The customer supplies welding equipment to machine builders, who put it into their own cells. It needs a six-axis arc-welding robot arm with the torch cable running inside, 400 a year.

- **Work:** 8 kg at the tool face, centred 155 mm ahead of it and 120 mm off its axis. Reach is 2,015 mm from the base axis to the wrist centre. A wire feeder of up to 12 kg rides on the arm; the builders use several makes with different fixing holes.
- **Motion:** at least 127, 130, 125, 315, 320 and 680 °/s from base to tool. The base turns ±185° and needs a mechanical stop. Repeatability is ±0.05 mm. Every axis must hold its load when power fails.
- **Access:** the torch cable is up to 42 mm across and goes in behind the forearm and out through the tool face. The wrist end enters fixtures and may be 270 mm wide at most.
- **Surroundings:** spatter, fume and dust; IP54.
- **Floor:** the builders' plates have three M20 anchors, equally spaced on a 500 mm circle, and two 16 mm locating pins on the same circle.
- **Tool:** torch mounts take six M4 screws and one 4 mm dowel on a 60 mm circle.
- **Supply:** a separate cabinet, already chosen, gives six inverter outputs at 400 V, and 24 V. It connects at the rear of the base through one size 24B power connector and one M23 data connector.
- **Handling:** builders unload and place the robot by forklift. Tines are 160 x 60 mm and spread to 1,100 mm over their outsides. Mass as lifted, with any transport gear, is 320 kg at most.
- **Service:** builders change motors on site and must be able to find each axis's zero again afterwards.

## Design

**What the load asks of six axes**

1. The payload weighs 8 x 9.81 = 78 N. I set the tool face 200 mm ahead of the wrist centre, so the load acts √(355² + 120²) = 375 mm from A5: 29 N m, or about 34 with the head. About A6 it is 78 x 0.12 = 9.4 N m. With the arm stretched and the feeder on, I estimate 930 N m at A2 and 330 at A3.

2. Reach is divided as 260 mm from A1 to A2, 680 along the link arm, and a forearm 170 up and 1,062 forward: 260 + 680 + √(170² + 1,062²) = 2,015.5 mm.

**Holding up the arm without a balancer**

3. A spring or gas balancer would relieve A2, but adds mass and a wearing part. A 3 kW motor gives 9 N m x 145.6 x 0.85 = 1,110 N m against 930, so I leave it out.

4. A1 to A3 get cycloidal reducers, which take shocks and contain the bearings that carry the next link. A4 and A5 get strain wave units, which are short and nearly free of backlash.

| Axis | Motor, N m | Ratio | Rated, N m | Holds, N m | Brake at joint, N m | Motor rpm at full speed |
|---|---|---|---|---|---|---|
| A1 | 9 | 144.6 | 1,100 | no weight | 3,180 | 3,060 of 3,200 |
| A2 | 9 | 145.6 | 1,110 | 930 | 3,200 | 3,155 of 3,200 |
| A3 | 4.7 | 126 | 410, reducer's limit | 330 | 1,640 | 2,625 of 3,000 |
| A4 | 2 | 100 | 65 | 34 | 190 | 5,250 of 5,500 |
| A5 | 0.7 | 100 | 45 | 34 | 110 | 5,330 of 6,000 |
| A6 | 0.7 | 47 | 14, gears' limit | 9.4 | 52 | 5,340 of 6,000 |

A4's large hollow unit takes 2.4 of the 3.7 N m behind its belt just to turn itself: (3.7 - 2.4) x 50 = 65.

5. Twelve M12 hold each large hub by friction: 12 x 45 kN x 0.15 x 52 mm = 4,200 N m, more than the brake. The dowel only clocks the hub, so its slot points at the axis and the pilot does the centring.

**More than one turn at the base**

6. A fixed stop block 25 mm wide, meeting a 31 mm sleeve at 135 mm radius, would leave about ±168°. A finger that tips 11° each way between two pins gives the ±185°. It takes A1's peak, 2,200 / 0.135 = 16 kN, at about 320 of the 355 MPa at which its steel yields. A runaway bends it, and it is then renewed.

7. Such a runaway puts about 175 MPa into the iron round the stop pins. A356-T6 yields at 165, so the base is ductile iron, which yields at 320.

8. The A1 motor stands on the axis. A hollow reducer would let the harness through the middle, but needs an offset motor and another gear stage. Instead the harness rolls in a loop inside a steel drum, whose front half comes off.

**Keeping a 50 mm way open to the torch**

9. The A4 reducer has a 75 mm bore. In it lie a fixed guide, 74 outside and 70 inside, and a liner, 54 outside and 50 inside. The 8 mm gap between them takes the wrist leads, the thickest 5.5 mm, and keeps them off the torch cable.

10. Wrist motors behind the arm would need two more hollow shafts in the 10.5 mm between liner and reducer bore. I put them across the root of the fork, with belts in its cheeks. They weigh 2 x 1.5 kg about 750 mm ahead of the elbow, which costs A3 only 22 N m.

11. The A4 motor hangs upright beside the arm and drives through mitre gears and a belt. Laid backward from the belt tunnel, its 178 mm would run into the feeder's upper plate, 168 mm behind.

12. A6 runs from its belt through a shaft on the A5 axis, mitre gears, a 7 to 1 planetary gearbox and spur gears of 22 and 74 teeth to the hollow flange. Turning A5 also turns this train, so the controller must correct for it.

**Castings for 400 robots a year**

13. Column, link arm, arm housing, forearm tube, fork and wrist head are sand-cast A356. Die casting needs large steel tools for 400 sets; weldments need many joints and still need all the machining. Cores form the hollows, walls have draft, and the seats carry stock for machining.

14. Shafts are turned 42CrMo4, with hardened and ground lands under the A4 seals and the A6 input seal. Lids, plates and the link arm's covers are laser-cut; the fork covers are cast. The liner is acetal, on which a cable slides well.

**Leads, sealing and zero**

15. Each motor has one power and one resolver cable. They are drawn in finished; split grommets and a split entry frame close round them afterwards. The fork's 22 mm holes pass a 15 mm plug beside a 5.5 mm lead.

16. Each axis has a gauge cartridge whose feeler finds a notch on the neighbouring link. Zeroing data stay on a board in the connection box, behind its own hatch.

17. Feeders differ, so the upper feeder plate has no feeder holes; the builder drills it to suit.

**Making**

- Castings: cast, the aluminium ones T6-treated, machined, painted. Pilots over 100 mm are gauged to H7.
- Sheet: laser-cut; the drum is also rolled. Forklift plates are welded to their pockets.
- Spur gears: hobbed on ground bores in tempered steel, then nitrided without a quench.
- Large castings and drum halves: edges broken by hand before paint.
- Bought: motors, reducers, bearings, belts, pulleys, mitre gears, seals, buffers, connectors.

**Assembly**

1. Fit the A1 reducer, zeroing pin, stop finger, rear drum half and connection box to the base.
2. Lower the column on and screw it down through the motor seat. Fit the A1 motor, then the A2 reducer and motor.
3. Screw on the link arm through its lower cover opening.
4. Build the arm with its A3 and A4 drives, and hang it on the link arm.
5. Add forearm tube, fork and conduit. Draw in the leads, then fit grommets and liner.
6. Fit head, A5 reducer, A6 train and flange, then wrist motors and belts.
7. Plug in, clip the cable loop, close the drum, fill oil and grease, zero the axes, add the forklift brackets.

**Check against the brief**

The model doesn't yet have three things that this list calls for before release: it still has the unsplit ring gear, and no transport brace or prop for motor changes.

- Payload and feeder: met for the drives by calculation, with the smallest margin at A2, 1,110 against 930 N m; structure and bearings are to be tested under load.
- Reach: met, 2,015.5 mm.
- Speeds: met, by the motor speeds above.
- Base ±185° with a stop: met; the tipped finger stops the sleeve's centre 15.5 mm past the middle at 135 mm radius, which is ±186.6°.
- Holding without power: met; each brake gives at least three times the load.
- Repeatability ±0.05 mm: not met at A6, otherwise to be tested. A6 keeps 2 to 5 arcmin of backlash; 5 arcmin is 0.17 mm at 120 mm off its axis if the load lets the teeth change sides, and ±0.05 allows 0.10. Before release the ring gear must be split and sprung to take up the play at its teeth, and A6 measured, as the gearbox's own 3 arcmin still leave 3 x 22/74 = 0.9 at the flange; spring and tooth width are to be worked out, and may lengthen the head.
- Torch cable 42 mm: it fits when straight, with 47 mm at the narrowest place, in the head beside the A5 screws; its bend at the ends of A5's travel is to be tested.
- Wrist end 270 mm: met, 238 mm over the covers.
- IP54: to be tested.
- Spatter: not shown. The TPU elbow hose and the plastic tube round A2's harness loop lie open to it; they must be tried under welding, and covered if they burn.
- Floor, tool and cabinet connections: met, with three 22 mm anchor holes and two 16 mm pin holes on a 500 mm circle, six M4 threads and a 4 mm dowel hole on 60 mm, and one size 24B and one M23 socket at the rear.
- Tines: they fit; pockets are 188 x 78 mm inside at 844 mm centres, so the tines span 1,004 mm.
- Lifting: not met, as it isn't safe yet. The robot must be lifted with the link arm upright and the forearm pointing up and 20° back. If the link arm leans further back, the harness meets a bracket. With the forearm level, the centre of mass lies ahead of the pockets. Before release the brackets need a transport brace that fits only in the right pose and bars the pockets until it is on; its shape and its fixing points are to be worked out, and it is to be tried in wrong poses. Even in the right pose, one screw tab of a 10 mm forklift plate would reach about 310 of 355 MPa, and lifting gear should bear twice its load. The plates are therefore 15 mm thick, which gives 310 x (10/15)² = 138 MPa in bending, or 276 at twice the load. Their pads stand only 6 mm above the column's disc, or the harness would meet the far plate. Their M10 screws are 30 mm long, which puts 15 mm of thread in the column; the brackets still need a proof load.
- Mass 320 kg: to be weighed with the brace on. I estimate 297 kg with brackets, which leaves 23 for the brace. Even without the brace that is 11% over my own budget of 267.
- Motor change on site: not yet shown to be safe. The brake comes off with its motor, so from A2 to A6 the arm can drop; how to prop it is to be worked out before release.
- Zero after a motor change: met, six cartridges.
- 400 a year: processes suit it; not costed.

**Trade-offs I accept, and two points still open**

- The elbow hose clears the link arm by only 2 mm at one end of A3. This stays open: a moving hose can rub there, so its front clip must be moved to give it more room.
- The harness loops at A1 and A2 are not guided between their ends, and A2's has no clamp where it enters the conduit. This is open too: the clamp must be added, and both loops run over their full travel to check for wear. With no connectors between box and motors, a damaged lead is replaced whole.
- Two screw holes in the A4 bevel housing lie 1.9 mm from a milled flat; their screws only clamp.
- The fork's side plate is pinned and glued, so it doesn't come off cleanly.
- A joint's motor and reducer pilots are cut in two set-ups, so their alignment must be checked.

design.py (build123d, millimetres) builds the pieces and their assembly, and ends with product, the parts list, where each made piece names the folder of its shop programs. Its other words: bodies: what moves as one, the first standing still; joins: how the copies of a body hold; joints: a tree, each at 0 in the pose drawn; holds_by: the pair that keeps a setting, or hand, or load; couples: gears, screws, belts and cables; followers: pushed along until they touch; cables: drawn only; order: each copy with the way it comes from, and how far; show: about six seconds of the product at work; stands: false if it is held, hung or bolted down; mounted: what a wall, door or bench holds; pushed: stays until it is moved on; yearly: how many are made in a year; spec: the ratings, loads, sizes and flows of such a product; drives: what moves each axis; tools: tool points with their payload; unit: two parts of one bought reducer or screw. Part 1 of 6:

FILE: design.py
"""Six-axis arc-welding robot with a hollow wrist: 8 kg at 2015 mm. The arm points to -x."""
import math
from collections import namedtuple

from build123d import *


UP, DOWN, FRONT, REAR, NEAR, FAR = (0, 0, 1), (0, 0, -1), (-1, 0, 0), (1, 0, 0), (0, -1, 0), (0, 1, 0)
ORIGIN = (0, 0, 0)
CUT, KEEP = Mode.SUBTRACT, Mode.INTERSECT
PITCH = {3: 0.5, 4: 0.7, 5: 0.8, 6: 1, 8: 1.25, 10: 1.5, 12: 1.75, 14: 1.5, 16: 1.5}  # M14 and M16 are the oil plugs' fine threads
CLEAR = {3: 3.4, 4: 4.5, 5: 5.5, 6: 6.6, 8: 9, 10: 11, 12: 13.5}  # ISO 273, medium
CAP_HEAD = {3: (5.5, 2.5), 4: (7, 3), 5: (8.5, 4), 6: (10, 5), 8: (13, 6), 10: (16, 8), 12: (18, 10)}  # ISO 4762: head, key
WASHERS = {5: (5.3, 10, 1), 8: (8.4, 16, 1.6), 12: (13, 24, 2.5)}  # ISO 7089: bore, outside, thickness
Key = namedtuple("Key", "width sunk proud")  # DIN 6885, by the shaft's diameter; the two hollow shafts take small keys
KEYS = {8: Key(2, 1.2, 0.8), 9: Key(3, 1.8, 1.2), 10: Key(3, 1.8, 1.2), 12: Key(4, 2.5, 1.5), 14: Key(5, 3, 2), 24: Key(8, 4, 3), 32: Key(10, 5, 3), 60: Key(4, 2.5, 1.5), 88: Key(5, 3, 2)}
KEY_LENGTH, KEY_ROOM = {8: 10, 12: 16, 14: 12, 60: 10}, 0.2
STOCK, DRAFT, WALL_DRAFT, LEAD_IN = 3, 1.5, 1, 0.5
EDGE_BREAK = 0.3
# A motor or reducer sits with 0.02 of play, so an input gear runs within 0.02 of its planets' centre.
PILOT_PLAY, SPIGOT_PLAY = 0.01, 0.01  # pilots over 100 mm are too large for the boring head: a finish and a spring pass mill them to H7
FACE_CORD, PILOT_CORD, RING_SQUEEZE, OIL_WAY = 2.5, 1.5, 0.2, 8
DRILL_POINT, TWIST_DRILL_POINT, SUNK_HEAD = 140, 118, 2.24  # an ISO 10642 head is 2.24 diameters across


def plane(at, up, spin=0):
    """A work plane at a point, turned by spin about its normal."""
    across = Vector(0, 1, 0) if abs(up[0]) == 1 else Vector(1, 0, 0) - Vector(up) * up[0]
    return Plane(at, across.rotate(Axis(ORIGIN, up), spin), up)


def place(at, up, spin=0):
    return plane(at, up, spin).location


def along(at, way, distance):
    return tuple(Vector(at) + Vector(way) * distance)


def polar(radius, angle):
    return radius * math.cos(math.radians(angle)), radius * math.sin(math.radians(angle))


def circle_of(count, d, at, up, start=None):
    """Points on a bolt circle; they straddle the axes unless a start angle is given."""
    first = 180 / count if start is None else start
    return [tuple(plane(at, up).from_local_coords(polar(d / 2, first + 360 * k / count))) for k in range(count)]


def rectangle(u0, u1, v0, v1, r=0):
    """Outlines are lists of corners (u, v, radius), anticlockwise."""
    return [(u0, v0, r), (u1, v0, r), (u1, v1, r), (u0, v1, r)]


def square(size, r=0):
    return rectangle(-size / 2, size / 2, -size / 2, size / 2, r)


# A machined feature. kind: mill, seat (a bore that fits, with a lead-in), slot (its flanks fit), drill, spot (flat bottom), sink (countersunk, by the screw's size), ream or tap. shape: a diameter or an outline.
# It reaches from "above" over each point of "at" to "depth" under it, and leaves the round islands (d, point) standing.
# twist: a blind hole that is made with a twist drill, and reamed to its bottom.
Cut = namedtuple("Cut", "kind name shape at depth above islands twist", defaults=(0, 0, (), False))


class Bolts(namedtuple("Bolts", "size length grip up at")):
    """A screwed joint: the heads bear at these points, and the thread begins one grip below."""

    def holes(self, name, above=0):
        return Cut("drill", name, CLEAR[self.size], self.at, self.grip + 1, above)

    def taps(self, name):
        return Cut("tap", name, self.size, self.mouths(), math.ceil(self.length - self.grip + 2 * PITCH[self.size]))

    def mouths(self):
        return [along(p, self.up, -self.grip) for p in self.at]

    def washer_seats(self):
        return [along(p, self.up, -WASHERS[self.size][2]) for p in self.at]

    def places(self, frame=Location()):
        return [frame * place(p, self.up) for p in self.at]


def bolt_circle(count, size, length, grip, d, at, up, start=None):
    return Bolts(size, length, grip, up, circle_of(count, d, at, up, start))


def sealed_seat(name, pilot, at, up, depth):
    """The pilot for a motor or a cap, under a recess for its O-ring."""
    recess = PILOT_CORD * (1 - RING_SQUEEZE)
    return [Cut("mill", f"{name} O-ring recess", pilot + 2.8 * PILOT_CORD, [at], recess), Cut("seat", f"{name} pilot", pilot + PILOT_PLAY, [along(at, up, -recess)], depth - recess)]


def dowel_slot(name, d, length, at, room):
    """Where a pilot centres a piece, its dowel only clocks it: the slot points at the axis, and leaves that room each way."""
    half = (d + DOWEL_PLAY) / 2
    return Cut("slot", name, rectangle(-half - room, half + room, -half, half, half - LEAD_IN), [at], length / 2 + LEAD_IN)


def output_seat(name, g, at, up, depth):
    """The pilot and the dowel's slot for a reducer's output, whose face bears at that point."""
    return [Cut("seat", f"{name} pilot", g.output + PILOT_PLAY, [along(at, up, depth)], depth), dowel_slot(f"{name} dowel slot", g.dowel, OUTPUT_DOWEL, output_dowel_at(g, at), HUB_FLOAT)]


def output_dowel_at(g, centre):
    """Over a post of the carrier, whose back an anvil reaches between two planet wheels."""
    return along(centre, FRONT, g.dowel_pcd / 2)


def output_bolts(g, floor, face, up):
    """The screws through a hub's floor into a reducer's output, on hardened washers."""
    grip = floor + WASHERS[g.output_screw][2]
    return bolt_circle(OUTPUT_SCREWS, g.output_screw, g.output_screw_l, grip, g.output_pcd, along(face, up, grip), up)


def face_ring_recess(name, g, at):
    return Cut("mill", f"{name} O-ring recess", g.o_ring + 2 * FACE_CORD, [at], FACE_CORD * (1 - RING_SQUEEZE))


def zeroing_notch(at, twist=True):
    return Cut("drill", "zeroing notch", NOTCH_D, [at], 0.3, 1, twist=twist)


# ---------------------------------------------------------------- Axes
SHOULDER_OUT, SHOULDER_HEIGHT, LINK_LENGTH, ELBOW_RISE, FOREARM_LENGTH, HAND_LENGTH = 260, 675, 680, 170, 1062, 200
A2_AT = (-SHOULDER_OUT, 0, SHOULDER_HEIGHT)
A3_AT = along(A2_AT, UP, LINK_LENGTH)
A4_AT = along(A3_AT, UP, ELBOW_RISE)
A5_AT = along(A4_AT, FRONT, FOREARM_LENGTH)
SHOULDER, ELBOW, WRIST = Pos(A2_AT), Pos(A3_AT), Pos(A5_AT)
A1_RANGE, A2_RANGE, A3_RANGE, A4_RANGE, A5_RANGE = (-185, 185), (-65, 125), (-210, 64), (-165, 165), (-140, 140)
OVERRUN = 2  # degrees from a software limit to its buffer
FEELER, LONG_FEELER, GAUGE_THREAD, GAUGE_SEAT, NOTCH_D = 10, 15.5, 6, 18, 5  # a feeler's tip lies so far under its cartridge's seat

# ---------------------------------------------------------------- Bought drive units
Motor = namedtuple("Motor", "size corner length flange pilot pilot_l pcd screw shaft shaft_l plug sockets seal", defaults=(None,))
LARGE_MOTOR = Motor(158, 40, 197, 12, 130, 3.5, 190, 10, 32, 50, 23, ((0, -112, FRONT), (0, -146, FRONT)), (33, 50, 7))
ELBOW_MOTOR = Motor(126, 22, 164, 11, 110, 3.5, 130, 8, 24, 36, 23, ((-16, -148, UP), (16, -128, UP)), (25, 40, 7))  # flange IEC 60072 FF130
A4_MOTOR = Motor(72, 9, 178, 9, 60, 2.5, 75, 5, 14, 30, 23, ((13, -94, UP), (-13, -162, UP)))  # flange IEC 60072 FF75
MOTOR_SEAM = -80
MOTOR_SEAL_SUNK = 1  # the shafts of A1 to A3 run in gear oil, so their motors come with a lip seal, which lies clear of the input gear's hub
WRIST_MOTOR = Motor(55, 9, 156, 10, 40, 2, 63, 4, 9, 25, 12, ((-8, -140, UP), (8, -140, UP)))
Cycloidal = namedtuple("Cycloidal", "d pilot pilot_l flange top face output pcd screw output_pcd output_screw output_screw_l o_ring dowel dowel_pcd")
LARGE_GEAR = Cycloidal(221, 186, 22, 26, 52, 58, 160, 204, 8, 104, 12, 40, 75, 10, 134)
ELBOW_GEAR = Cycloidal(159, 133, 19, 20, 48, 54, 110, 146, 6, 80, 8, 35, 50, 8, 96)
OUTPUT_DOWEL = 24
DOWEL_PLAY, HUB_FLOAT, WRIST_FLOAT = 0.04, 2, 1  # a dowel's play across its slot, and its room each way along it
CASE_SCREWS, OUTPUT_SCREWS, LOBES, THROW, LARGE_RATIO, ELBOW_RATIO = 16, 12, 39, 1.3, 145.6, 126
DISC_LEVELS, DISC_WIDTH, MAIN_BEARING_LEVELS, MAIN_BEARING_WIDTH = (3, 15.5), 11.5, (-10, 28), 12
A4_GEAR_D, A4_GEAR_LENGTH, A4_GEAR_PILOT, A4_GEAR_PCD, A4_GEAR_BORE = 202, 85, 160, 182, 75
A4_OUTPUT_D, A4_OUTPUT_PILOT, A4_OUTPUT_PCD, A4_INPUT_D, A4_HEAD_SEAT = 148, 104, 134, 88, 74
A5_GEAR_D, A5_GEAR_PILOT, A5_GEAR_FLANGE, A5_GEAR_PCD, A5_GEAR_REACH, A5_OUTPUT_D, A5_OUTPUT_PCD = 85, 62, 20, 76, 17, 42, 24
Bearing = namedtuple("Bearing", "bore d width")
B608, B6001, B6204, B6810, B6819, B71812 = Bearing(8, 22, 7), Bearing(12, 28, 8), Bearing(20, 47, 14), Bearing(50, 65, 7), Bearing(95, 120, 13), Bearing(60, 78, 10)
BELT_PITCH, BELT_WIDTH, BELT_LAND, BELT_TOOTH, BELT_BACK = 5, 10, 0.42, 1.2, 0.58  # T5, DIN 7721
Pulley = namedtuple("Pulley", "teeth bore hub hub_l screw screw_l")
PULLEY_WIDTH = 13
WRIST_PULLEY, A6_PULLEY = Pulley(16, 9, 21, 5, 3, 5), Pulley(32, 8, 21, 5, 3, 5)
A4_SMALL_PULLEY, A4_LARGE_PULLEY = Pulley(32, 12, 26, 8, 4, 5), Pulley(64, A4_INPUT_D, 102, 8, 4, 5)
A4_BELT, A5_BELT, A6_BELT = 105, 144, 150  # teeth
Mitre = namedtuple("Mitre", "module teeth face bore hub back screw screw_l")
A4_MITRE, A6_MITRE = Mitre(1.5, 26, 6, 14, 35, 33, 4, 5), Mitre(1.25, 20, 6, 8, 22, 21, 3, 5)  # A4: 4.5 of rim between keyway and root at the toe
MITRE_STEP, MITRE_BACKLASH, SHIM = 1.5, 0.04, (8, 14, 1)  # the shims, DIN 988, are picked to set the mesh
SPUR_MODULE, PINION_TEETH, RING_TEETH, BACKLASH, GEARBOX_RATIO = 1, 22, 74, 0.02, 7
INPUT_HUB, INPUT_SCREW, WAVE_WASHER, WASHER, LUG_BARREL = 7, 6, 1.4, 1, (8.8, 0, 11)
# Squeezed to half, a buffer takes 6 J a cm3 and pushes with 20 MPa. At full speed the stretched, loaded arm, its rotor and its weight over that stroke bring
# 310 + 92 + 185 = 587 J to A2, where two buffers meet face to face and take 700 J at 44 kN, and 82 + 24 + 37 = 143 J to A3, where one takes 168 J at 20 kN.
Buffer = namedtuple("Buffer", "width length height")
A2_BUFFER, A3_BUFFER, BUFFER_PLATE = Buffer(44, 52, 30), Buffer(38, 32, 32), 3
CONDUIT_D, SLEEVE_D, HOLDER_HEIGHT, HOLDER_WIDTH, HOLDER_FOOT, HOLDER_SCREWS = 48, 40, 35, 30, 5, (-7, 7)
CONDUIT_CLIP_SPAN, TUBE_CLIP_SPAN = 84, 60


def clip_bolts(up, *seats):
    return Bolts(5, 14, HOLDER_FOOT, up, [tuple((seat * Pos(0, step, HOLDER_FOOT)).position) for seat in seats for step in HOLDER_SCREWS])


# ---------------------------------------------------------------- Base
FOOT_R, FOOT_FLANK_R, FOOT_LOBE_ANGLE, FOOT_HEIGHT, FOOT_EDGE, FOOT_SEAT = 278, 220, 12, 46, 20, 22
LOBE_ANGLES, PIN_ANGLES, ANCHOR_R, ANCHOR_SEAT_R = (60, 180, 300), (187, 307), 250, 264
DRUM_R, DRUM_WALL, DRUM_TOP, DRUM_GAP, DRUM_NOTCH, DRUM_NOTCH_TOP = 217, 2, 393, 0.2, 17, 200  # gap and notch in degrees
# The drum's rear half is pinned to the base. Its front half, the shell, comes off sideways and lays the cable loop and the stop open
DRUM_SEAMS, DRUM_PIN_ANGLE = (-46, 134), 100
STRAP_HALF, STRAP_SCREW, STRAP_THICKNESS, STRAP_HEIGHT = 6, 3, 4, 20  # the first two in degrees
DRUM_SPIGOT, DRUM_SCREW_Z, DRUM_SCREW_ANGLES, SHELL_SCREW_ANGLES = 76, 67, (-22, 22, 75, 125), (138, 310)
PEDESTAL_TOP, PEDESTAL_ROOF, FOOT_RELIEF, TROUGH = 345, 306, 380, 20
A1_DRAIN_AT, A1_SUMP_AT, DRAIN_WINDOW = (0, 117.5, 312), (0, 85, PEDESTAL_TOP - LARGE_GEAR.pilot_l - 2), 25  # the key and the drain tube pass a window in the drum
DRAIN_WINDOW_AT = (0, DRUM_R, A1_DRAIN_AT[2])
BOX_BACK, BOX_FRONT, BOX_WALL, BOX_OUTLINE = 222, 277, 5, rectangle(-145, 145, 52, 322, 10)
GASKET, GASKET_SQUEEZE, LID_GASKET, LIP_SQUEEZE, SEAL_PRESS, GROMMET_PRESS, SPLIT_GROMMET_PRESS = 1.5, 0.5, 3, 0.14, 0.2, 0.6, 2
BOX_RIM, RIM_STOCK = BOX_FRONT - LID_GASKET * (1 - RING_SQUEEZE), 2.5
BOARD_SIZE, BOARD_Z, BOARD_THICKNESS, BOARD_BOSS, STANDOFF = (170, 100), 255, 1.6, 236, 6
BOARD_HOLES = [(u, v) for u in (-79, 79) for v in (-44, 44)] + [(-36, -32), (30, -32)]  # the last two bear the push of the plugs
RESOLVER_SOCKETS, LINK_SOCKET = (-47, -25, -3, 19, 41, 63), -67  # along the board's lower edge
LID_THICKNESS, MOTOR_SOCKET_AT, DATA_SOCKET_AT = 4, (0, 150), (-174, 155)
# The pod on the box's side takes the data socket, away from the motor leads
POD_OUTLINE, POD_FRONT, POD_RIM = rectangle(-203, -140, 105, 265, 4), 190, 262
POD_LID, POD_ROOM, POD_WAY_AT, POD_WAY = rectangle(-202, -146, 106, 264, 5), rectangle(-195, -153, 123, 247, 6), (239, -136, DATA_SOCKET_AT[1]), 18
POD_LID_X = POD_RIM + GASKET - GASKET_SQUEEZE
POD_BOLTS = Bolts(4, 12, POD_LID_X + LID_THICKNESS - POD_RIM, REAR, [(POD_LID_X + LID_THICKNESS, y, z) for y in (-192, -156) for z in (114, 256)])
POWER_CABLES, RESOLVER_CABLE, EARTH_WIRE = (11, 11, 9, 7, 5.5, 5.5), 4.5, 4
ENTRIES, EARTH_ENTRY = [[(y, z) for z in (MOTOR_SOCKET_AT[1], 176)] for y in range(-45, 46, 18)], (18, 138)  # where each axis's two cables leave the box
HARNESS_WAY, ENTRY_FRAME, ENTRY_THICKNESS = rectangle(-56, 56, 128, 194, 16), rectangle(-72, 72, 121, 200, 5), 5  # the motor plugs and the power socket's insert pass this way
ENTRY_BOLTS = Bolts(4, 10, ENTRY_THICKNESS, REAR, [(BOX_BACK + 7 + ENTRY_THICKNESS, y, z) for y in (-65, 65) for z in (130, 191)])
# Where each axis's power and resolver cable lie in the harness. They fill half the 34 mm bore of its protective tube
HARNESS_SEATS, EARTH_SEAT = [[(-6, -9), (-13.5, -4)], [(6, -9), (13.5, -4)], [(0, 0.5), (-6.5, 7.5)], [(0, 10), (6.5, 7.5)], [(-8.5, 1), (-12.5, 6.5)], [(8.5, 1), (12.5, 6.5)]], (6, 13.5)
HATCH_WINDOW, HATCH_RIM = rectangle(-88, 88, 194, 304, 6), 16  # the board is reached without moving the lid and its cables
HATCH_X = BOX_FRONT + LID_THICKNESS + GASKET - GASKET_SQUEEZE
HATCH_BOLTS = Bolts(4, 10, HATCH_X - BOX_FRONT, REAR, [(HATCH_X + LID_THICKNESS, y, z) for y in (-96, 96) for z in (206, 292)])
BOX_EARTH = Bolts(5, 8, WASHER, REAR, [(241, 110, 92)])
DRUM_BOLTS = [Bolts(5, 10, DRUM_WALL, (*polar(1, a), 0), [(*polar(DRUM_R, a), DRUM_SCREW_Z)]) for a in DRUM_SCREW_ANGLES + SHELL_SCREW_ANGLES]
STRAP_BOLTS = [Bolts(5, 8, DRUM_WALL, (*polar(1, a), 0), [(*polar(DRUM_R, a), DRUM_TOP - STRAP_HEIGHT / 2)]) for a in (-STRAP_SCREW, STRAP_SCREW)]
STRAPS, STRAP_CUTS = [Rot(0, 0, a) for a in DRUM_SEAMS], {b.up: [b.taps("strap screw")] for b in STRAP_BOLTS}
DOWEL_D, DOWEL_LENGTH, DRUM_PIN_WAY = 4, 12, (*polar(1, DRUM_PIN_ANGLE), 0)
DRUM_PIN_AT = along((0, 0, DRUM_SCREW_Z), DRUM_PIN_WAY, DRUM_R)
DRUM_CUTS = {DRUM_PIN_WAY: [Cut("ream", "drum pin", DOWEL_D, [DRUM_PIN_AT], DOWEL_LENGTH, 1, twist=True)]}
A1_CASE_BOLTS = bolt_circle(CASE_SCREWS, 8, 40, LARGE_GEAR.flange, LARGE_GEAR.pcd, (0, 0, PEDESTAL_TOP + LARGE_GEAR.flange), UP)
BOX_BOLTS = Bolts(6, 20, 7, REAR, [(BOX_BACK + 7, y, z) for y in (-42, 42) for z in (74, 104)])
LID_BOLTS = Bolts(5, 16, LID_THICKNESS, REAR, [(BOX_FRONT + LID_THICKNESS, y, z) for y, z in [(y, z) for y in (-134, 134) for z in (63, 187, 311)] + [(0, 63)]])
# Two countersunk screws under the hatch's rim hold the lid's narrow top strip every 90 mm: it bows 0.1 of the gasket's 0.6 of squeeze
LID_TOP_BOLTS = Bolts(4, 16, LID_THICKNESS, REAR, [(BOX_FRONT + LID_THICKNESS, y, 313) for y in (-45, 45)])
LID_SINKS = Cut("sink", "top screws", LID_TOP_BOLTS.size, [(y, z, LID_THICKNESS) for _, y, z in LID_TOP_BOLTS.at], LID_THICKNESS + 1)
BOARD_BOLTS = Bolts(3, 6, BOARD_THICKNESS, REAR, [(BOARD_BOSS + STANDOFF + BOARD_THICKNESS, u, BOARD_Z + v) for u, v in BOARD_HOLES])
# Size 24B bulkhead housing: cut-out 112 x 35, holes 130 x 32
SOCKET_BOLTS = Bolts(4, 8, 4, REAR, [(BOX_FRONT + LID_THICKNESS + 4, MOTOR_SOCKET_AT[0] + u, MOTOR_SOCKET_AT[1] + v) for u in (-65, 65) for v in (-16, 16)])
LOW_LOOP_R, LOOP_R, LOOP_FOOT, LOOP_HEAD = 176, 184, (168, -75), (182, -45)  # the cable loop in the trough and above it, and the radius and angle at which each end is clamped
TROUGH_CLIP = place((*polar(*LOOP_FOOT), TROUGH), UP, LOOP_FOOT[1])
# The stop finger of A1 tips over between two pins, so that the column makes more than one turn. It bears the peak torque, 16 kN, at 320 MPa.
# A runaway at full speed and reach, 510 J with the rotor, bends it over a pin at 27 kN through 19 mm; it is then renewed. It is struck 226 above its pivot, so that pin takes 38 kN
# and the pivot, whose shoulder is sunk in a bored seat, 11 kN. Their holes see 175 MPa (the iron, GJS-500-7, yields at 320), and that of the column's pin 100 (165)
FINGER_AT, FINGER_THICKNESS, FINGER_HALF, FINGER_STOP, FINGER_TIP, FINGER_PIN, FINGER_PLAY = (-121, 0, 150), 15, 18, 162, 11, 16, 0.5
FINGER_STOP_D, STOP_PIN_PRESS, FINGER_STOP_LENGTH, FINGER_STOP_DEPTH, PIVOT_SUNK = 20, 0.05, 70, 53, 24
FINGER_FLANK = [(FINGER_HALF, -FINGER_HALF, 17), (FINGER_HALF, 186, 20), (10, 214, 4), (10 + 24 * math.tan(math.radians(FINGER_TIP)), 238, 3)]
FINGER_PIVOT = Bolts(12, 18, 0, FRONT, [along(FINGER_AT, REAR, PIVOT_SUNK)])
FINGER_STOPS = [tuple(plane(FINGER_AT, REAR, -side * FINGER_TIP).from_local_coords((side * (FINGER_HALF + FINGER_STOP_D / 2), FINGER_STOP))) for side in (1, -1)]
# The zeroing notch of A1 is in the end of a ground pin, which passes the reducer's flange. Its hole in the pedestal is reamed in one set-up with the reducer's pilot
ZERO_PIN_AT, ZERO_PIN_D, ZERO_PIN_LENGTH, ZERO_PIN_DEPTH, ZERO_PIN_PRESS = (0, -LARGE_GEAR.pcd / 2, PEDESTAL_TOP), 8, 70, 19, 0.03
ZERO_PIN_CUTS = {UP: [zeroing_notch((0, 0, ZERO_PIN_LENGTH))]}
TROUGH_DRAINS = Cut("drill", "drains", CLEAR[6], circle_of(6, 330, (0, 0, TROUGH), UP), TROUGH + STOCK + 1)
BASE_CUTS = {
    DOWN: [Cut("mill", "front foot face", [(-292, -75, 12), (-130, -215, 12), (15, -275, 12), (15, 275, 12), (-130, 215, 12), (-292, 75, 12)], [ORIGIN], 0, STOCK, [(FOOT_RELIEF - 12, ORIGIN)]),
           Cut("mill", "rear foot face", rectangle(-15, 240, -280, 280, 60), [ORIGIN], 0, STOCK, [(FOOT_RELIEF - 12, ORIGIN)])],
    UP: [Cut("mill", "reducer face", 300, [(0, 0, PEDESTAL_TOP)], 0, STOCK + 2, [(150, ORIGIN)]),
         Cut("seat", "reducer pilot", LARGE_GEAR.pilot + PILOT_PLAY, [(0, 0, PEDESTAL_TOP)], LARGE_GEAR.pilot_l + 2),
         *[Cut("mill", "front anchor seat" if a == 180 else "rear anchor seat", 92, [(*polar(ANCHOR_SEAT_R, a), FOOT_SEAT)], 0, FOOT_HEIGHT - FOOT_SEAT) for a in LOBE_ANGLES],
         Cut("drill", "anchor holes for M20", 22, [(*polar(ANCHOR_R, a), FOOT_SEAT) for a in LOBE_ANGLES], FOOT_SEAT + 1),
         Cut("ream", "locating pin holes", 16, [(*polar(ANCHOR_R, a), FOOT_SEAT) for a in PIN_ANGLES], FOOT_SEAT + 1),
         Cut("ream", "zeroing pin", ZERO_PIN_D - ZERO_PIN_PRESS, [ZERO_PIN_AT], ZERO_PIN_DEPTH),
         A1_CASE_BOLTS.taps("reducer screws"), Cut("drill", "oil sump", OIL_WAY, [A1_SUMP_AT], A1_SUMP_AT[2] - A1_DRAIN_AT[2]), TROUGH_DRAINS,
         Cut("mill", "box seat", rectangle(0, 24, -72, 72, 10), [(BOX_BACK, 0, 48)], 0, 71), clip_bolts(UP, TROUGH_CLIP).taps("clip screws")._replace(depth=21)],
    FRONT: [Cut("mill", "seat of the stop finger", rectangle(-100, 100, -FINGER_HALF - 8, PEDESTAL_TOP - FINGER_AT[2] + 14, 10), [FINGER_AT], 0, 8), Cut("seat", "pivot seat", FINGER_PIN, [FINGER_AT], PIVOT_SUNK),
            FINGER_PIVOT.taps("finger pin")._replace(depth=24), Cut("ream", "finger stops", FINGER_STOP_D - STOP_PIN_PRESS, FINGER_STOPS, FINGER_STOP_DEPTH, twist=True)],
    REAR: [BOX_BOLTS.taps("box screws")],
    FAR: [Cut("tap", "drain plug", 16, [A1_DRAIN_AT], 13, 2), Cut("drill", "drain way", OIL_WAY, [A1_DRAIN_AT], A1_DRAIN_AT[1] - A1_SUMP_AT[1], twist=True)],
    **{b.up: [b.taps("drum screw")._replace(depth=16, above=1)] for b in DRUM_BOLTS}, **DRUM_CUTS}
BOX_CUTS = {
    REAR: [Cut("mill", "rim", rectangle(-149, 149, 48, 326, 12), [(BOX_RIM, 0, 0)], 0, STOCK), LID_TOP_BOLTS.taps("lid screws"),
           Cut("tap", "standoffs", 3, [(BOARD_BOSS, *p[1:]) for p in BOARD_BOLTS.at], 8), LID_BOLTS.taps("lid screws"), POD_BOLTS.taps("pod screws"),
           BOX_EARTH.taps("earth screw"), ENTRY_BOLTS.taps("entry frame screws")._replace(depth=8)],
    FRONT: [Cut("mill", "seat on the base", rectangle(-60, 60, 38, 124, 10), [(BOX_BACK, 0, 0)], 0, 13), Cut("drill", "box screws", CLEAR[6], BOX_BOLTS.mouths(), 8)]}

# ---------------------------------------------------------------- Rotating column
DISC_R, DISC_BOTTOM, DISC_TOP, PAD_TOP = 270, 397, 409, 415
A1_OUTPUT_Z = PEDESTAL_TOP + LARGE_GEAR.face
WELL_R, WELL_FLAT, WELL_BORE, A1_MOTOR_Z, COLUMN_FLOOR = 145, -126, 232, 448, 22
WELL_RIM = [(-158, 747), (-112, 684), (-61, 619), (15, 553), (102, 510), (150, 498)]
RIM_RELIEF = [(124.5, 660), (126, 606), (148, 590), (148, 660)]  # clears the link arm while the rear buffers are squeezed
HOUSING_R, HOUSING_NEAR, HOUSING_FAR, HOUSING_CHIN, STRUT_FOOT, STRUT_SPREAD = 125, -12, 76, 590, -202, -68
STRUT_WINDOW = [(-176, 414, 8), (WELL_FLAT - 1, 414, 8), (WELL_FLAT - 1, 590, 10), (-205, 548, 60), (-312, 548, 16)]
A2_MOTOR_Y, A2_SEAT_Y = -53, 26
HOOD = [(-112, 434, 208, 410), (-82, 436, 198, 410), (-54, 441, 216, 410), (-26, 452, 240, 418), (0, 468, 238, 462)]  # angle, inner height, outer radius and height
CABLE_SLOT, CABLE_SLOT_HEIGHT = rectangle(160, 214, -26, 56, 14), 42
A2_LEAD_HOLE, A2_LEAD_WAY = (-96, -26, 526), 40  # a plug of 26 passes beside a lead of 11
GAUGE_BLOCK = [(-290, 785, 0), (-224, 785, 0), (-224, 832, 8), (-288, 832, 8)]
A2_BUFFER_R, A2_BUFFER_Y, A2_LUG_HALF, STOP_LUG_FOOT, STOP_LUG_Y = 129, 103, 18, 64, 124
A2_STOP = [(0, 100, 0), (60, 100, 4), (22, 157, 6), (0, 157, 0)]  # behind the seat of the column's buffer, and out from the axis
A2_STOPS, A2_STOP_REACH = ((-1, A2_RANGE[1] + OVERRUN), (1, A2_RANGE[0] - OVERRUN)), A2_LUG_HALF + 2 * A2_BUFFER.height  # side of the link arm's lug, and its lean
STOP_SEATS = [SHOULDER * Rot(0, -angle, 0) * place((side * A2_STOP_REACH, A2_BUFFER_Y, A2_BUFFER_R), (-side, 0, 0)) for side, angle in A2_STOPS]
STOP_BOLTS = [Bolts(6, 14, BUFFER_PLATE, tuple(at.z_axis.direction), [tuple((at * Pos(0, 0, BUFFER_PLATE)).position)]) for at in STOP_SEATS]
A2_PLUG_AT = (-189, 3, 803)
A1_FILLER_AT = (0, 146, 438)
# The forklift brackets are for transport, and are unscrewed once the robot is bolted down. While they are on, A2 must not lean back of upright:
# the harness leaves the conduit over the far plate, on a radius of 130 when upright, and needs the plate's room further back.
LIFT_CENTRE, LIFT_PLATE = 13, 15
LIFT_OUTLINE = [(-168, -528, 5), (214, -528, 5), (214, -293, 10), (142, -165, 8), (101, -165, 6), (70, -278, 5), (-66, -278, 5), (-68, -186, 6), (-120, -186, 6), (-168, -293, 10)]
LIFT_HOLES = [(121, -183), (121, -218), (-96, -204)]
POCKET_SECTION, POCKET_WALL, POCKET_LENGTH, POCKET_AT = (200, 90), 6, 85, [(-115, -422), (147, -422)]
LIFT_SIDES = [Pos(0, 0, PAD_TOP), Pos(2 * LIFT_CENTRE, 0, PAD_TOP) * Rot(0, 0, 180)]
LIFT_BOLTS = Bolts(10, 30, LIFT_PLATE, UP, [tuple((side * Pos(*p, LIFT_PLATE)).position) for side in LIFT_SIDES for p in LIFT_HOLES])
A1_OUTPUT_BOLTS = output_bolts(LARGE_GEAR, COLUMN_FLOOR, (0, 0, A1_OUTPUT_Z), UP)
A1_HUB_RING = 150  # the screws of A1 stand in its oil, so this O-ring lies outside them
A1_MOTOR_BOLTS = bolt_circle(4, 10, 30, LARGE_MOTOR.flange, LARGE_MOTOR.pcd, (0, 0, A1_MOTOR_Z + LARGE_MOTOR.flange), UP)
A2_MOTOR_BOLTS = bolt_circle(4, 10, 30, LARGE_MOTOR.flange, LARGE_MOTOR.pcd, along(A2_AT, FAR, A2_MOTOR_Y - LARGE_MOTOR.flange), NEAR)
A2_CASE_BOLTS = bolt_circle(CASE_SCREWS, 8, 45, LARGE_GEAR.flange, LARGE_GEAR.pcd, along(A2_AT, FAR, A2_SEAT_Y + LARGE_GEAR.flange), FAR)
DISC_CLIP, HOOD_CLIP = place((*polar(*LOOP_HEAD), DISC_BOTTOM), DOWN, -LOOP_HEAD[1]), Pos(192, 72, DISC_TOP)
STOP_PIN_AT, STOP_PIN_BOSS = (135, 0, DISC_BOTTOM), 48  # far enough out to meet the tipped finger squarely
STOP_PIN_D, STOP_PIN_LENGTH, STOP_PIN_DEPTH, STOP_SLEEVE_D, STOP_SLEEVE_LENGTH = 25, 100, 64, 31, 32
A1_GAUGE_AT, PROBE_WAY = along(ZERO_PIN_AT, UP, ZERO_PIN_LENGTH - ZERO_PIN_DEPTH + 1 + FEELER), 24  # sunk in the well's floor, beside the motor
A2_GAUGE_AT = (-SHOULDER_OUT, 62.5, 817)  # facing the link arm's lug
COLUMN_CUTS = {
    UP: [Cut("mill", "A1 motor face", 226, [(0, 0, A1_MOTOR_Z)], 0, STOCK),
         *sealed_seat("A1 motor", LARGE_MOTOR.pilot, (0, 0, A1_MOTOR_Z), UP, A1_MOTOR_Z - A1_OUTPUT_Z - COLUMN_FLOOR),
         *[Cut("mill", "forklift pad", pad, [(0, 0, PAD_TOP)], 0, 17) for pad in (
             rectangle(-150, -48, -286, -172, 10), rectangle(82, 180, -276, -158, 10), rectangle(-150, -48, 158, 286, 10), rectangle(82, 180, 158, 276, 10))],
         A1_OUTPUT_BOLTS.holes("A1 reducer screws")._replace(depth=COLUMN_FLOOR + 6), A1_MOTOR_BOLTS.taps("A1 motor screws"), LIFT_BOLTS.taps("forklift screws")._replace(depth=22, above=STOCK),
         Cut("spot", "gauge seat", PROBE_WAY, [A1_GAUGE_AT], 0, A1_MOTOR_Z + STOCK - A1_GAUGE_AT[2]),
         Cut("mill", "plug seat", 32, [A2_PLUG_AT], 0, STOCK), Cut("tap", "A2 oil plug", 16, [A2_PLUG_AT], 15), Cut("drill", "oil way", OIL_WAY, [A2_PLUG_AT], 90, twist=True),
         clip_bolts(UP, HOOD_CLIP).taps("clip screws")._replace(depth=15)],
    DOWN: [Cut("mill", "hub face", 214, [(0, 0, DISC_BOTTOM + 2)], 0, 7), *output_seat("A1 reducer", LARGE_GEAR, (0, 0, A1_OUTPUT_Z), DOWN, A1_OUTPUT_Z - DISC_BOTTOM - 2),
           Cut("mill", "O-ring groove", A1_HUB_RING + 2.8 * FACE_CORD, [(0, 0, A1_OUTPUT_Z)], FACE_CORD * (1 - RING_SQUEEZE), 0, [(A1_HUB_RING, ORIGIN)]),
           Cut("mill", "input gear passage", 60, [(0, 0, A1_OUTPUT_Z)], COLUMN_FLOOR + 1), clip_bolts(DOWN, DISC_CLIP).taps("clip screws"),
           Cut("ream", "stop pin", STOP_PIN_D - STOP_PIN_PRESS, [STOP_PIN_AT], STOP_PIN_DEPTH, twist=True), Cut("tap", "A1 gauge cartridge", 6, [(*A1_GAUGE_AT[:2], DISC_BOTTOM + 2)], 11)],
    FAR: [Cut("mill", "room for the reducer flange", LARGE_GEAR.d + 4, [along(A2_AT, FAR, A2_SEAT_Y)], 0, HOUSING_FAR - A2_SEAT_Y, [(160, A2_AT)]),
          Cut("seat", "A2 reducer pilot", LARGE_GEAR.pilot + PILOT_PLAY, [along(A2_AT, FAR, A2_SEAT_Y)], LARGE_GEAR.pilot_l + 2), A2_CASE_BOLTS.taps("A2 reducer screws"),
          Cut("tap", "A1 filler plug", 16, [A1_FILLER_AT], 13, 2), Cut("drill", "filler way", OIL_WAY, [A1_FILLER_AT], A1_FILLER_AT[1] - LARGE_MOTOR.pilot / 2 + 2)],
    NEAR: [Cut("mill", "A2 motor face", square(180, 12), [along(A2_AT, FAR, A2_MOTOR_Y)], 0, STOCK),
           *sealed_seat("A2 motor", LARGE_MOTOR.pilot, along(A2_AT, FAR, A2_MOTOR_Y), NEAR, 5), A2_MOTOR_BOLTS.taps("A2 motor screws"),
           Cut("spot", "gauge seat", GAUGE_SEAT, [A2_GAUGE_AT], 0, 10), Cut("tap", "A2 gauge cartridge", 6, [A2_GAUGE_AT], 15)],
    **{b.up: [b.taps("buffer screw")._replace(above=1)] for b in STOP_BOLTS}}

# ---------------------------------------------------------------- Link arm, about A2
LINK_INSIDE, LINK_BACK, LINK_WALL = 128, 282, 15
LINK_ROWS = [(0, 99, 103, 70), (90, 96, 101, 68), (370, 87, 87.5, 62), (590, 84, 84.5, 57), (LINK_LENGTH, 84, 84.5, 56)]  # height, half widths: rim, root and back of the flanks
LINK_ARCH = [(60, -130, 0), (238, -130, 0), (238, 84, 10), (270, 140, 120), (276, 225, 400), (270, 370, 800), (258, 560, 150), (236, 612, 10), (236, 800, 0), (60, 800, 0)]
A2_OUTPUT_Y, A2_HUB_D, A2_HUB_FLOOR, A2_COVER_Y, A2_COVER_D, A2_OPENING = A2_SEAT_Y + LARGE_GEAR.face, 196, 22, 236, 156, 130
A3_SEAT_Y = 52
A3_OUTPUT_Y, A3_HUB_D, A3_HUB_FLOOR, A3_COVER_Y, A3_COVER_D, A3_OPENING = A3_SEAT_Y + ELBOW_GEAR.face, 154, 19, 234, 124, 98
PILOT_DEPTH, COVER_THICKNESS = 5, 3
A3_BUFFER_R, A3_BUFFER_Y, A3_LUG_HALF, A3_LUG_HEIGHT, A3_GAUGE_AT = 119, 106, 14, 43, (0, 111, 88)
FLANK_BOSS, FLANK_BOSS_DEPTH = rectangle(-107, -88, -24, 16, 4), 24
HOLDER_Y, HOLDER_Z, CABLE_HOLE_Z, LINK_CABLE_HOLE = 277, (208, 510), 585, 40
CONDUIT_Y, CONDUIT_WALL, CONDUIT_TOP, CONDUIT_KNEE, CONDUIT_BEND_R, CONDUIT_BEND, CONDUIT_TAIL = HOLDER_Y + HOLDER_HEIGHT, 2, 535, 35, 240, 42, 75
A2_OUTPUT_BOLTS = output_bolts(LARGE_GEAR, A2_HUB_FLOOR, (0, A2_OUTPUT_Y, 0), FAR)
A3_OUTPUT_BOLTS = output_bolts(ELBOW_GEAR, A3_HUB_FLOOR, (0, A3_OUTPUT_Y, LINK_LENGTH), FAR)
A2_COVER_BOLTS = bolt_circle(4, 4, 10, COVER_THICKNESS, 143, (0, A2_COVER_Y + COVER_THICKNESS, 0), FAR)
A3_COVER_BOLTS = bolt_circle(4, 4, 10, COVER_THICKNESS, 111, (0, A3_COVER_Y + COVER_THICKNESS, LINK_LENGTH), FAR)
CONDUIT_CLIPS = [place((0, HOLDER_Y, z), FAR) for z in HOLDER_Z]
HOLDER_BOLTS = clip_bolts(FAR, *CONDUIT_CLIPS)
BUFFER_SEATS = {way: [(way[0] * A2_LUG_HALF, A2_BUFFER_Y, A2_BUFFER_R), (way[0] * A3_LUG_HALF, A3_BUFFER_Y, LINK_LENGTH - A3_BUFFER_R)] for way in (FRONT, REAR)}
BUFFER_BOLTS = [Bolts(6, 14, BUFFER_PLATE, way, [along(p, way, BUFFER_PLATE) for p in seats]) for way, seats in BUFFER_SEATS.items()]
GREASE_PORTS, FLOOR_STOCK = [(0, A2_OUTPUT_Y + A2_HUB_FLOOR, 0), (0, A3_OUTPUT_Y + A3_HUB_FLOOR, LINK_LENGTH)], 2
LINK_EARTH = Bolts(5, 8, WASHER, FAR, [(0, A3_OUTPUT_Y + A3_HUB_FLOOR + WASHER, LINK_LENGTH - 22)])
LINK_CUTS = {
    FAR: [Cut("mill", "clip pad", 68, [(0, HOLDER_Y, z) for z in HOLDER_Z], 0, STOCK + 2),
          Cut("mill", "lower cover face", A2_COVER_D + 8, [(0, A2_COVER_Y, 0)], 0, 4, [(A2_OPENING - 10, ORIGIN)]),
          Cut("mill", "upper cover face", A3_COVER_D + 8, [(0, A3_COVER_Y, LINK_LENGTH)], 0, 4, [(A3_OPENING - 10, (0, 0, LINK_LENGTH))]),
          Cut("mill", "cable hole", LINK_CABLE_HOLE, [(0, 226, CABLE_HOLE_Z)], 6, 34), Cut("spot", "earth seat", 16, LINK_EARTH.mouths(), 0, STOCK), LINK_EARTH.taps("earth screw"),
          Cut("spot", "lower screw seats", 25, A2_OUTPUT_BOLTS.washer_seats(), 0, STOCK), A2_OUTPUT_BOLTS.holes("reducer screws"),
          Cut("spot", "upper screw seats", 17, A3_OUTPUT_BOLTS.washer_seats(), 0, STOCK), A3_OUTPUT_BOLTS.holes("reducer screws"), Cut("spot", "plug seats", 24, GREASE_PORTS, 0, STOCK),
          A2_COVER_BOLTS.taps("lower cover screws")._replace(depth=16), A3_COVER_BOLTS.taps("upper cover screws")._replace(depth=16), HOLDER_BOLTS.taps("clip screws"), Cut("tap", "grease ports", 16, GREASE_PORTS, A2_HUB_FLOOR + 4)],
    NEAR: [Cut("mill", "A2 hub face", A2_HUB_D + 6, [(0, A2_OUTPUT_Y - PILOT_DEPTH, 0)], 0, STOCK), *output_seat("A2", LARGE_GEAR, (0, A2_OUTPUT_Y, 0), NEAR, PILOT_DEPTH),
           Cut("mill", "A3 hub face", A3_HUB_D + 6, [(0, A3_OUTPUT_Y - PILOT_DEPTH, LINK_LENGTH)], 0, STOCK),
           *output_seat("A3", ELBOW_GEAR, (0, A3_OUTPUT_Y, LINK_LENGTH), NEAR, PILOT_DEPTH),
           face_ring_recess("A2", LARGE_GEAR, (0, A2_OUTPUT_Y, 0)), face_ring_recess("A3", ELBOW_GEAR, (0, A3_OUTPUT_Y, LINK_LENGTH)),
           zeroing_notch((0, A2_OUTPUT_Y - PILOT_DEPTH, A2_GAUGE_AT[2] - SHOULDER_HEIGHT))],
    FRONT: [BUFFER_BOLTS[0].taps("buffer screws")._replace(depth=2 * A2_LUG_HALF + 3, above=1)], UP: [zeroing_notch((0, A3_GAUGE_AT[1], LINK_LENGTH + A3_HUB_D / 2 - 0.5))]}

# ---------------------------------------------------------------- Arm, about A3
BARREL_R, BARREL_FAR, A3_MOTOR_Y = 96, 95, -8
ARM_FRONT, ARM_REAR, DOME_R = -139, -19, 104
DOME = [(-112, 103), (-88, 101), (-60, 93), (-36, 78), (ARM_REAR + STOCK, 56)]  # x, radius
ARM_FACE, ARM_TAIL = (ARM_FRONT, 0, ELBOW_RISE), (ARM_REAR, 0, ELBOW_RISE)
A4_APEX, A4_BELT_X, TUNNEL_FRONT, TUNNEL_REAR = (-144, -138, 195), -90, -111, -72
A4_BELT_SPAN = math.hypot(A4_APEX[1], A4_APEX[2] - ELBOW_RISE)
A4_BELT_ANGLE = -math.degrees(math.atan2(A4_APEX[2] - ELBOW_RISE, -A4_APEX[1]))
RING_LENGTH, SPIGOT = 60, 4
# A hub on the adapter ring carries a floating bearing 32 from the belt. Of a belt pull of 160 N it takes 225, and the reducer's own input bearing 65
RING_HUB, INPUT_BEARING_LEVEL = 24, -83
A4_GEAR_AT = along(ARM_FACE, FRONT, RING_LENGTH)
BEVEL_REAR, BEVEL_FRONT, BEVEL_SIZE, BEVEL_PCD, BEVEL_SPIGOT, BEVEL_ROOM = TUNNEL_FRONT - A4_APEX[0], -32, 66, 73, 56, 44
# The A4 belt is first laid round the large pulley, slack. The end of the tunnel keeps its loop open for the small pulley, which a hook guides through the window behind it.
# The bevel housing then slides out in its wide pilot and screw holes to tension the belt
BEVEL_PILOT, BEVEL_HOLES, BELT_WINDOW, BELT_WINDOW_AT = 58, CLEAR[6], 62, (TUNNEL_REAR - 1, *A4_APEX[1:])
BEVEL_FLAT = 31  # housing and nose cap are milled to clear the adapter ring by 3, and by 2.2 with the belt slack
NECK_LENGTH, NECK_D, NECK_FLANGE, NECK_BEARING, GEAR_PASSAGE = 118, 66, 92, A4_MITRE.back + 2, 42
NOSE_FLANGE, NOSE_TIP, NOSE_BEARING, NOSE_RELIEF, REAR_BEARING = 9, -106, -84, 4, 27
# The mitre gears dip in oil, which is filled from above up to the plug in the side. The box turns over with the arm, so it has no vent: its FKM seals bear the 0.3 bar of warm air, on hardened, ground lands
CROSS_SEAL, NECK_SEAL, BEVEL_PLUGS = (12, 22, 7), (25, B6204.d, 7), {UP: (11, 2, 39), NEAR: (11, -41, 0)}
# The neck seal lies right under the bearing. The motor's socket and its set screw are in the dry room below, which a weep hole drains above the motor
NECK_SEAL_AT, DRY_ROOM, WEEP_HOLE, NECK_PLUG = NECK_BEARING + B6204.width + 1 + NECK_SEAL[2], 49, 3, 6
SOCKET_D, PINION_SHAFT_SCREW, SOCKET_KEYWAY_FROM = 28, 100, 90
# The neck bearing lies against its shoulder. The pinion's thrust goes into the end of the motor's shaft through a shim in the socket, picked for 0.1 of end play at most
SOCKET_FLOOR = NECK_LENGTH - A4_MOTOR.shaft_l - SHIM[2]
A4_PINION_SPIN = A4_BELT_ANGLE - 360 / A4_MITRE.teeth
NECK_WAY = (*polar(1, -A4_PINION_SPIN), 0)  # between two ribs
NECK_PLUG_AT, WEEP_AT = along((0, 0, -PINION_SHAFT_SCREW), NECK_WAY, NECK_D / 2), along((0, 0, A4_MOTOR.pilot_l + WEEP_HOLE / 2 - NECK_LENGTH), NECK_WAY, NECK_FLANGE / 2)
OUTRIGGER, REAR_PLATE = 100, 4
REAR_OUTLINE = [(-92, -5, 6), (26, -5, 6), (26, 85, 6), (-104, 85, 6), (-104, 57, 6), (-92, 30, 6)]
FEEDER_OUTLINE = [(-150, 60, 12), (-25, 60, 2), (-25, 149, 6), (-48, 163, 10), (-150, 163, 16)]
FEEDER_HOLES = [(-52, 53)]
FEEDER_BOLTS = Bolts(5, 8, REAR_PLATE, REAR, [(OUTRIGGER + REAR_PLATE, y, 73) for y in (-40, -90)])
HOSE_END = (ARM_FRONT - HOLDER_HEIGHT, 77, 38)
HOSE_D, HOSE_BORE, HOSE_RIB = 52, 40, 13
# The hose ends in a sealed swivel on the elbow axis. The leads, made for 180 degrees of twist a metre, lie loose in it, and are laid without twist at the middle of A3's range
SWIVEL_Y, SWIVEL_THREAD, SWIVEL_STUD, SWIVEL_NUT, SWIVEL_RIB = A3_COVER_Y + COVER_THICKNESS, 63, 12, (70, 6), (5, 9.5, 10.5)
HOSE_PATH = [(0, 256, 0), (-28, 328, 28), (-80, 346, 75), (-140, 343, 94), (-198, 322, 80), (-226, 272, 56), (-210, 196, 44), (HOSE_END[0], 100, HOSE_END[2])]
HOSE_LINE = Edge.make_spline([Vector(p) for p in HOSE_PATH], [Vector(FAR), Vector(NEAR)], scale=False)
A3_CASE_BOLTS = bolt_circle(CASE_SCREWS, 6, 35, ELBOW_GEAR.flange, ELBOW_GEAR.pcd, (0, A3_SEAT_Y + ELBOW_GEAR.flange, 0), FAR)

A3_MOTOR_BOLTS = bolt_circle(4, 8, 25, ELBOW_MOTOR.flange, ELBOW_MOTOR.pcd, (0, A3_MOTOR_Y - ELBOW_MOTOR.flange, 0), NEAR)
A4_CASE_BOLTS = bolt_circle(8, 8, 150, A4_HEAD_SEAT + RING_LENGTH, A4_GEAR_PCD, along(A4_GEAR_AT, FRONT, A4_HEAD_SEAT), FRONT)
BEVEL_BOLTS = bolt_circle(4, 5, 90, BEVEL_REAR - BEVEL_FRONT + NOSE_FLANGE + WASHER, BEVEL_PCD, (BEVEL_FRONT - NOSE_FLANGE - WASHER, 0, 0), FRONT)
NOSE_SEATS, NOSE_JOINT = ([along(p, REAR, by) for p in BEVEL_BOLTS.at] for by in (WASHER, WASHER + NOSE_FLANGE))
A4_MOTOR_BOLTS = bolt_circle(4, 5, 20, A4_MOTOR.flange, A4_MOTOR.pcd, (0, 0, -NECK_LENGTH - A4_MOTOR.flange), DOWN)
REAR_BOLTS = Bolts(6, 16, REAR_PLATE, REAR, [(OUTRIGGER + REAR_PLATE, 8, z) for z in (30, 70)])
HOSE_CLIP = place((ARM_FRONT, *HOSE_END[1:]), FRONT, 90)
HOSE_BOLTS = clip_bolts(FRONT, HOSE_CLIP)
A3_PLUG_AT, DOME_THREAD_AT, LEAD_HOLE_AT = (0, 19, -BARREL_R + 3), (-124, 0, ELBOW_RISE + DOME_R - 6), (ARM_FRONT, 20, 48)
ARM_LEAD_HOLE, ARM_LEAD_STEP = 24, 4
BUSH_FLANGE, BUSH_PCD, BUSH_D = 6, 88, 100
GUIDE_D, GUIDE_BORE, GUIDE_LENGTH, GUIDE_FLANGE, GUIDE_PLAY = 74, 70, 275, 3, 0.4
GUIDE_WINDOW, LEAD_ANGLE = rectangle(-22, 22, 15, 41, 6), -70  # the wrist leads enter the guide here, well behind the pulley
BUSH_BOLTS = bolt_circle(4, 4, 16, BUSH_FLANGE + GUIDE_FLANGE, BUSH_PCD, along(ARM_TAIL, REAR, BUSH_FLANGE + GUIDE_FLANGE), REAR)
ARM_CUTS = {
    FAR: [Cut("mill", "stop lug", rectangle(-156, -66, -26, 106, 12), [(0, STOP_LUG_Y, 0)], 0, STOCK + 2),
          Cut("mill", "room for the reducer flange", ELBOW_GEAR.d + 5, [(0, A3_SEAT_Y, 0)], 0, STOP_LUG_Y - A3_SEAT_Y, [(110, ORIGIN)]),
          Cut("seat", "A3 reducer pilot", ELBOW_GEAR.pilot + PILOT_PLAY, [(0, A3_SEAT_Y, 0)], ELBOW_GEAR.pilot_l + 2), A3_CASE_BOLTS.taps("A3 reducer screws")],
    NEAR: [Cut("mill", "A3 motor face", square(136, 10), [(0, A3_MOTOR_Y, 0)], 0, STOCK), *sealed_seat("A3 motor", ELBOW_MOTOR.pilot, (0, A3_MOTOR_Y, 0), NEAR, 5),
           Cut("mill", "input gear passage", 50, [(0, A3_MOTOR_Y + 5, 0)], 14), A3_MOTOR_BOLTS.taps("A3 motor screws")],
    FRONT: [Cut("mill", "front face", rectangle(-116, STOP_LUG_Y + 14, -26, 286, 12), [(ARM_FRONT, 0, 0)], 0, 8), Cut("seat", "adapter pilot", A4_GEAR_PILOT + PILOT_PLAY, [ARM_FACE], SPIGOT + 2),
            Cut("mill", "bevel housing face", rectangle(-52, 34, -74, 52, 10), [(TUNNEL_FRONT, *A4_APEX[1:])], 0, 36),
            Cut("seat", "bevel housing pilot", BEVEL_PILOT, [(TUNNEL_FRONT, *A4_APEX[1:])], 31),
            Cut("drill", "way for the wrist leads", ARM_LEAD_HOLE, [LEAD_HOLE_AT], 22), A4_CASE_BOLTS.taps("A4 reducer screws"), HOSE_BOLTS.taps("hose holder screws"),
            BEVEL_BOLTS._replace(at=[along(p, A4_APEX, 1) for p in BEVEL_BOLTS.at]).taps("bevel housing screws")],
    REAR: [Cut("mill", "tail face", 130, [ARM_TAIL], 0, 20), Cut("seat", "lead guide seat", GUIDE_D + GUIDE_PLAY, [ARM_TAIL], 14), BUSH_BOLTS.taps("liner bush screws"),
           Cut("mill", "belt window face", BELT_WINDOW + 5, [BELT_WINDOW_AT], 0, STOCK), Cut("seat", "belt window", BELT_WINDOW, [BELT_WINDOW_AT], 9),
           Cut("mill", "rear plate seat", rectangle(-40, 48, -20, 106, 10), [(OUTRIGGER, 0, 0)], 0, 4), REAR_BOLTS.taps("rear plate screws")],
    UP: [Cut("mill", "recess", rectangle(-12, 30, -12, 12, 10), [DOME_THREAD_AT], 0, 7), Cut("tap", "thread for a cable holder", 6, [DOME_THREAD_AT], 10),
         Cut("mill", "gauge seat", rectangle(-26, 22, -13, 20, 10), [A3_GAUGE_AT], 0, 4), Cut("tap", "A3 gauge cartridge", 6, [A3_GAUGE_AT], 11)],
    DOWN: [Cut("spot", "plug seat", 24, [A3_PLUG_AT], 0, 4), Cut("tap", "A3 oil plug", 16, [A3_PLUG_AT], 15), Cut("drill", "oil way", OIL_WAY, [A3_PLUG_AT], 48)]}

# ---------------------------------------------------------------- Forearm tube, along its own z
TUBE_AT = along(A4_GEAR_AT, FRONT, A4_GEAR_LENGTH)
TUBE_D, TUBE_BORE, TUBE_LENGTH, TUBE_FLANGE, TUBE_STEP, COLLAR_D, COLLAR_LENGTH, COLLAR_PCD, TUBE_SPIGOT = 112, 98, 391, 15, 20, 170, 54, 142, 116
LINER_D, LINER_BORE, LINER_LENGTH, LINER_SHOULDER = 54, 50, 673, 3  # a light press centres it; a shoulder in the fork and the lip of its bush keep it in, with room to grow when warm
TUBE_BOLTS = bolt_circle(12, 6, 35, TUBE_STEP, A4_OUTPUT_PCD, (0, 0, TUBE_STEP), UP)
COLLAR_BOLTS = bolt_circle(8, 8, 70, COLLAR_LENGTH, COLLAR_PCD, (0, 0, TUBE_LENGTH - COLLAR_LENGTH), DOWN)
FORK_DOWEL = (6, 16)  # on the collar's bolt circle; it clocks the fork to the tube, and so to the gauge of A4
TUBE_OUTSIDE = [(DOME_R - 1, 0), (DOME_R, 1), (DOME_R, TUBE_FLANGE - 2), (DOME_R - 2, TUBE_FLANGE), (76, TUBE_FLANGE), (75, TUBE_STEP), (61, TUBE_STEP), (TUBE_D / 2, 53),
                (TUBE_D / 2, TUBE_LENGTH - COLLAR_LENGTH - 8), (TUBE_D / 2 + 3, TUBE_LENGTH - COLLAR_LENGTH), (COLLAR_D / 2 - 2, TUBE_LENGTH - COLLAR_LENGTH), (COLLAR_D / 2, TUBE_LENGTH - COLLAR_LENGTH + 2),
                (COLLAR_D / 2, TUBE_LENGTH - 1), (COLLAR_D / 2 - 1, TUBE_LENGTH), (TUBE_SPIGOT / 2 - 0.02, TUBE_LENGTH), (TUBE_SPIGOT / 2 - 0.02, TUBE_LENGTH + SPIGOT - 1), (TUBE_SPIGOT / 2 - 1, TUBE_LENGTH + SPIGOT)]
TUBE_INSIDE = [(A4_OUTPUT_PILOT / 2 + LEAD_IN, 0), (A4_OUTPUT_PILOT / 2, LEAD_IN), (A4_OUTPUT_PILOT / 2, SPIGOT + 1), (TUBE_BORE / 2, SPIGOT + 1), (TUBE_BORE / 2, TUBE_LENGTH + SPIGOT)]
A4_GAUGE_AT = (0, A4_GEAR_PCD / 2, TUBE_FLANGE)  # under the tube, facing the reducer's case
TUBE_CUTS = {DOWN: [Cut("drill", "flange screws", CLEAR[6], TUBE_BOLTS.mouths(), TUBE_STEP + 1), Cut("tap", "A4 gauge cartridge", 6, [along(A4_GAUGE_AT, DOWN, TUBE_FLANGE)], TUBE_FLANGE + 2)],
             UP: [Cut("drill", "collar screws", CLEAR[8], COLLAR_BOLTS.mouths(), COLLAR_LENGTH + 1), Cut("ream", "fork dowel", FORK_DOWEL[0], [(COLLAR_PCD / 2, 0, TUBE_LENGTH)], FORK_DOWEL[1] / 2, twist=True)]}

# ---------------------------------------------------------------- Fork, about the wrist centre. The near cheek is the far one turned half round.
FORK_ROOT = FOREARM_LENGTH + TUBE_AT[0] - TUBE_LENGTH
ROOT_WALL, CHEEK_INSIDE, CHEEK_FLOOR, CHEEK_FACE, CHEEK_RIM = 17, 77, 86, 96, 6
CHEEK = [(-48, -58, 47), (140, -21, 500), (FORK_ROOT - 1, -13, 22), (FORK_ROOT - 1, 97, 26), (282, 96, 250), (130, 61, 500), (-48, 43.5, 47)]
CROSS_WALL_X, CROSS_HOLE = (174, 210), 66
CROSS_WALL = [(84, 66, 0), (40, 68, 100), (-20, 74, 60), (-70, 16, 10), (-84, 16, 0), (-84, -66, 0), (-40, -68, 100), (20, -74, 60), (70, -16, 10), (84, -16, 0)]
CHEEK_BLEND = [(138, 82, 0), (138, 77.5, 0), (174.5, 77.5, 32), (174.5, 44, 0), (209.5, 44, 0), (209.5, 77.5, 22), (236, 77.5, 0), (236, 82, 0)]
POINTER = [(-44, -52, 0), (-68, -54, 3), (-68, -64, 3), (-44, -76, 0)]
BARREL_RIB, BARREL_RIB_Y = [(-70, -4, 6), (-24, -49, 20), (4, -44, 3), (4, 44, 3), (-24, 50, 20)], (-56, -66)  # runs from the gauge's lug up and down round the barrel
ROOT_STOCK, WEB_FACES = 4, (4, 15)  # the web's faces lie so far behind the root wall's front
ROOT_WEB = [(85.5, 84, 0), (20, 78, 0), (-82, 3, 0), (-85.5, -84, 0), (-20, -78, 0), (82, -3, 0)]
WRIST_MOTOR_Z, WRIST_BELT_Y, A5_BELT_SPAN, A6_BELT_SPAN = 57, 100, 320, 314.74
A5_BELT_ANGLE, A6_BELT_ANGLE = (-math.degrees(math.asin(WRIST_MOTOR_Z / span)) for span in (A5_BELT_SPAN, A6_BELT_SPAN))
A5_MOTOR_AT = (polar(A5_BELT_SPAN, A5_BELT_ANGLE)[0], -CHEEK_FLOOR, -WRIST_MOTOR_Z)
A6_MOTOR_AT = (polar(A6_BELT_SPAN, A6_BELT_ANGLE)[0], CHEEK_FLOOR, WRIST_MOTOR_Z)
MOTOR_PLATE, MOTOR_EAR, BELT_TAKE_UP = 4, 38, 3
MOTOR_PLATE_OUTLINE = [(-33, -30, 3), (33, -30, 3), (48, -8, 5), (48, 8, 5), (33, 30, 3), (-33, 30, 3), (-48, 8, 5), (-48, -8, 5)]  # shuts the motor window at any belt setting
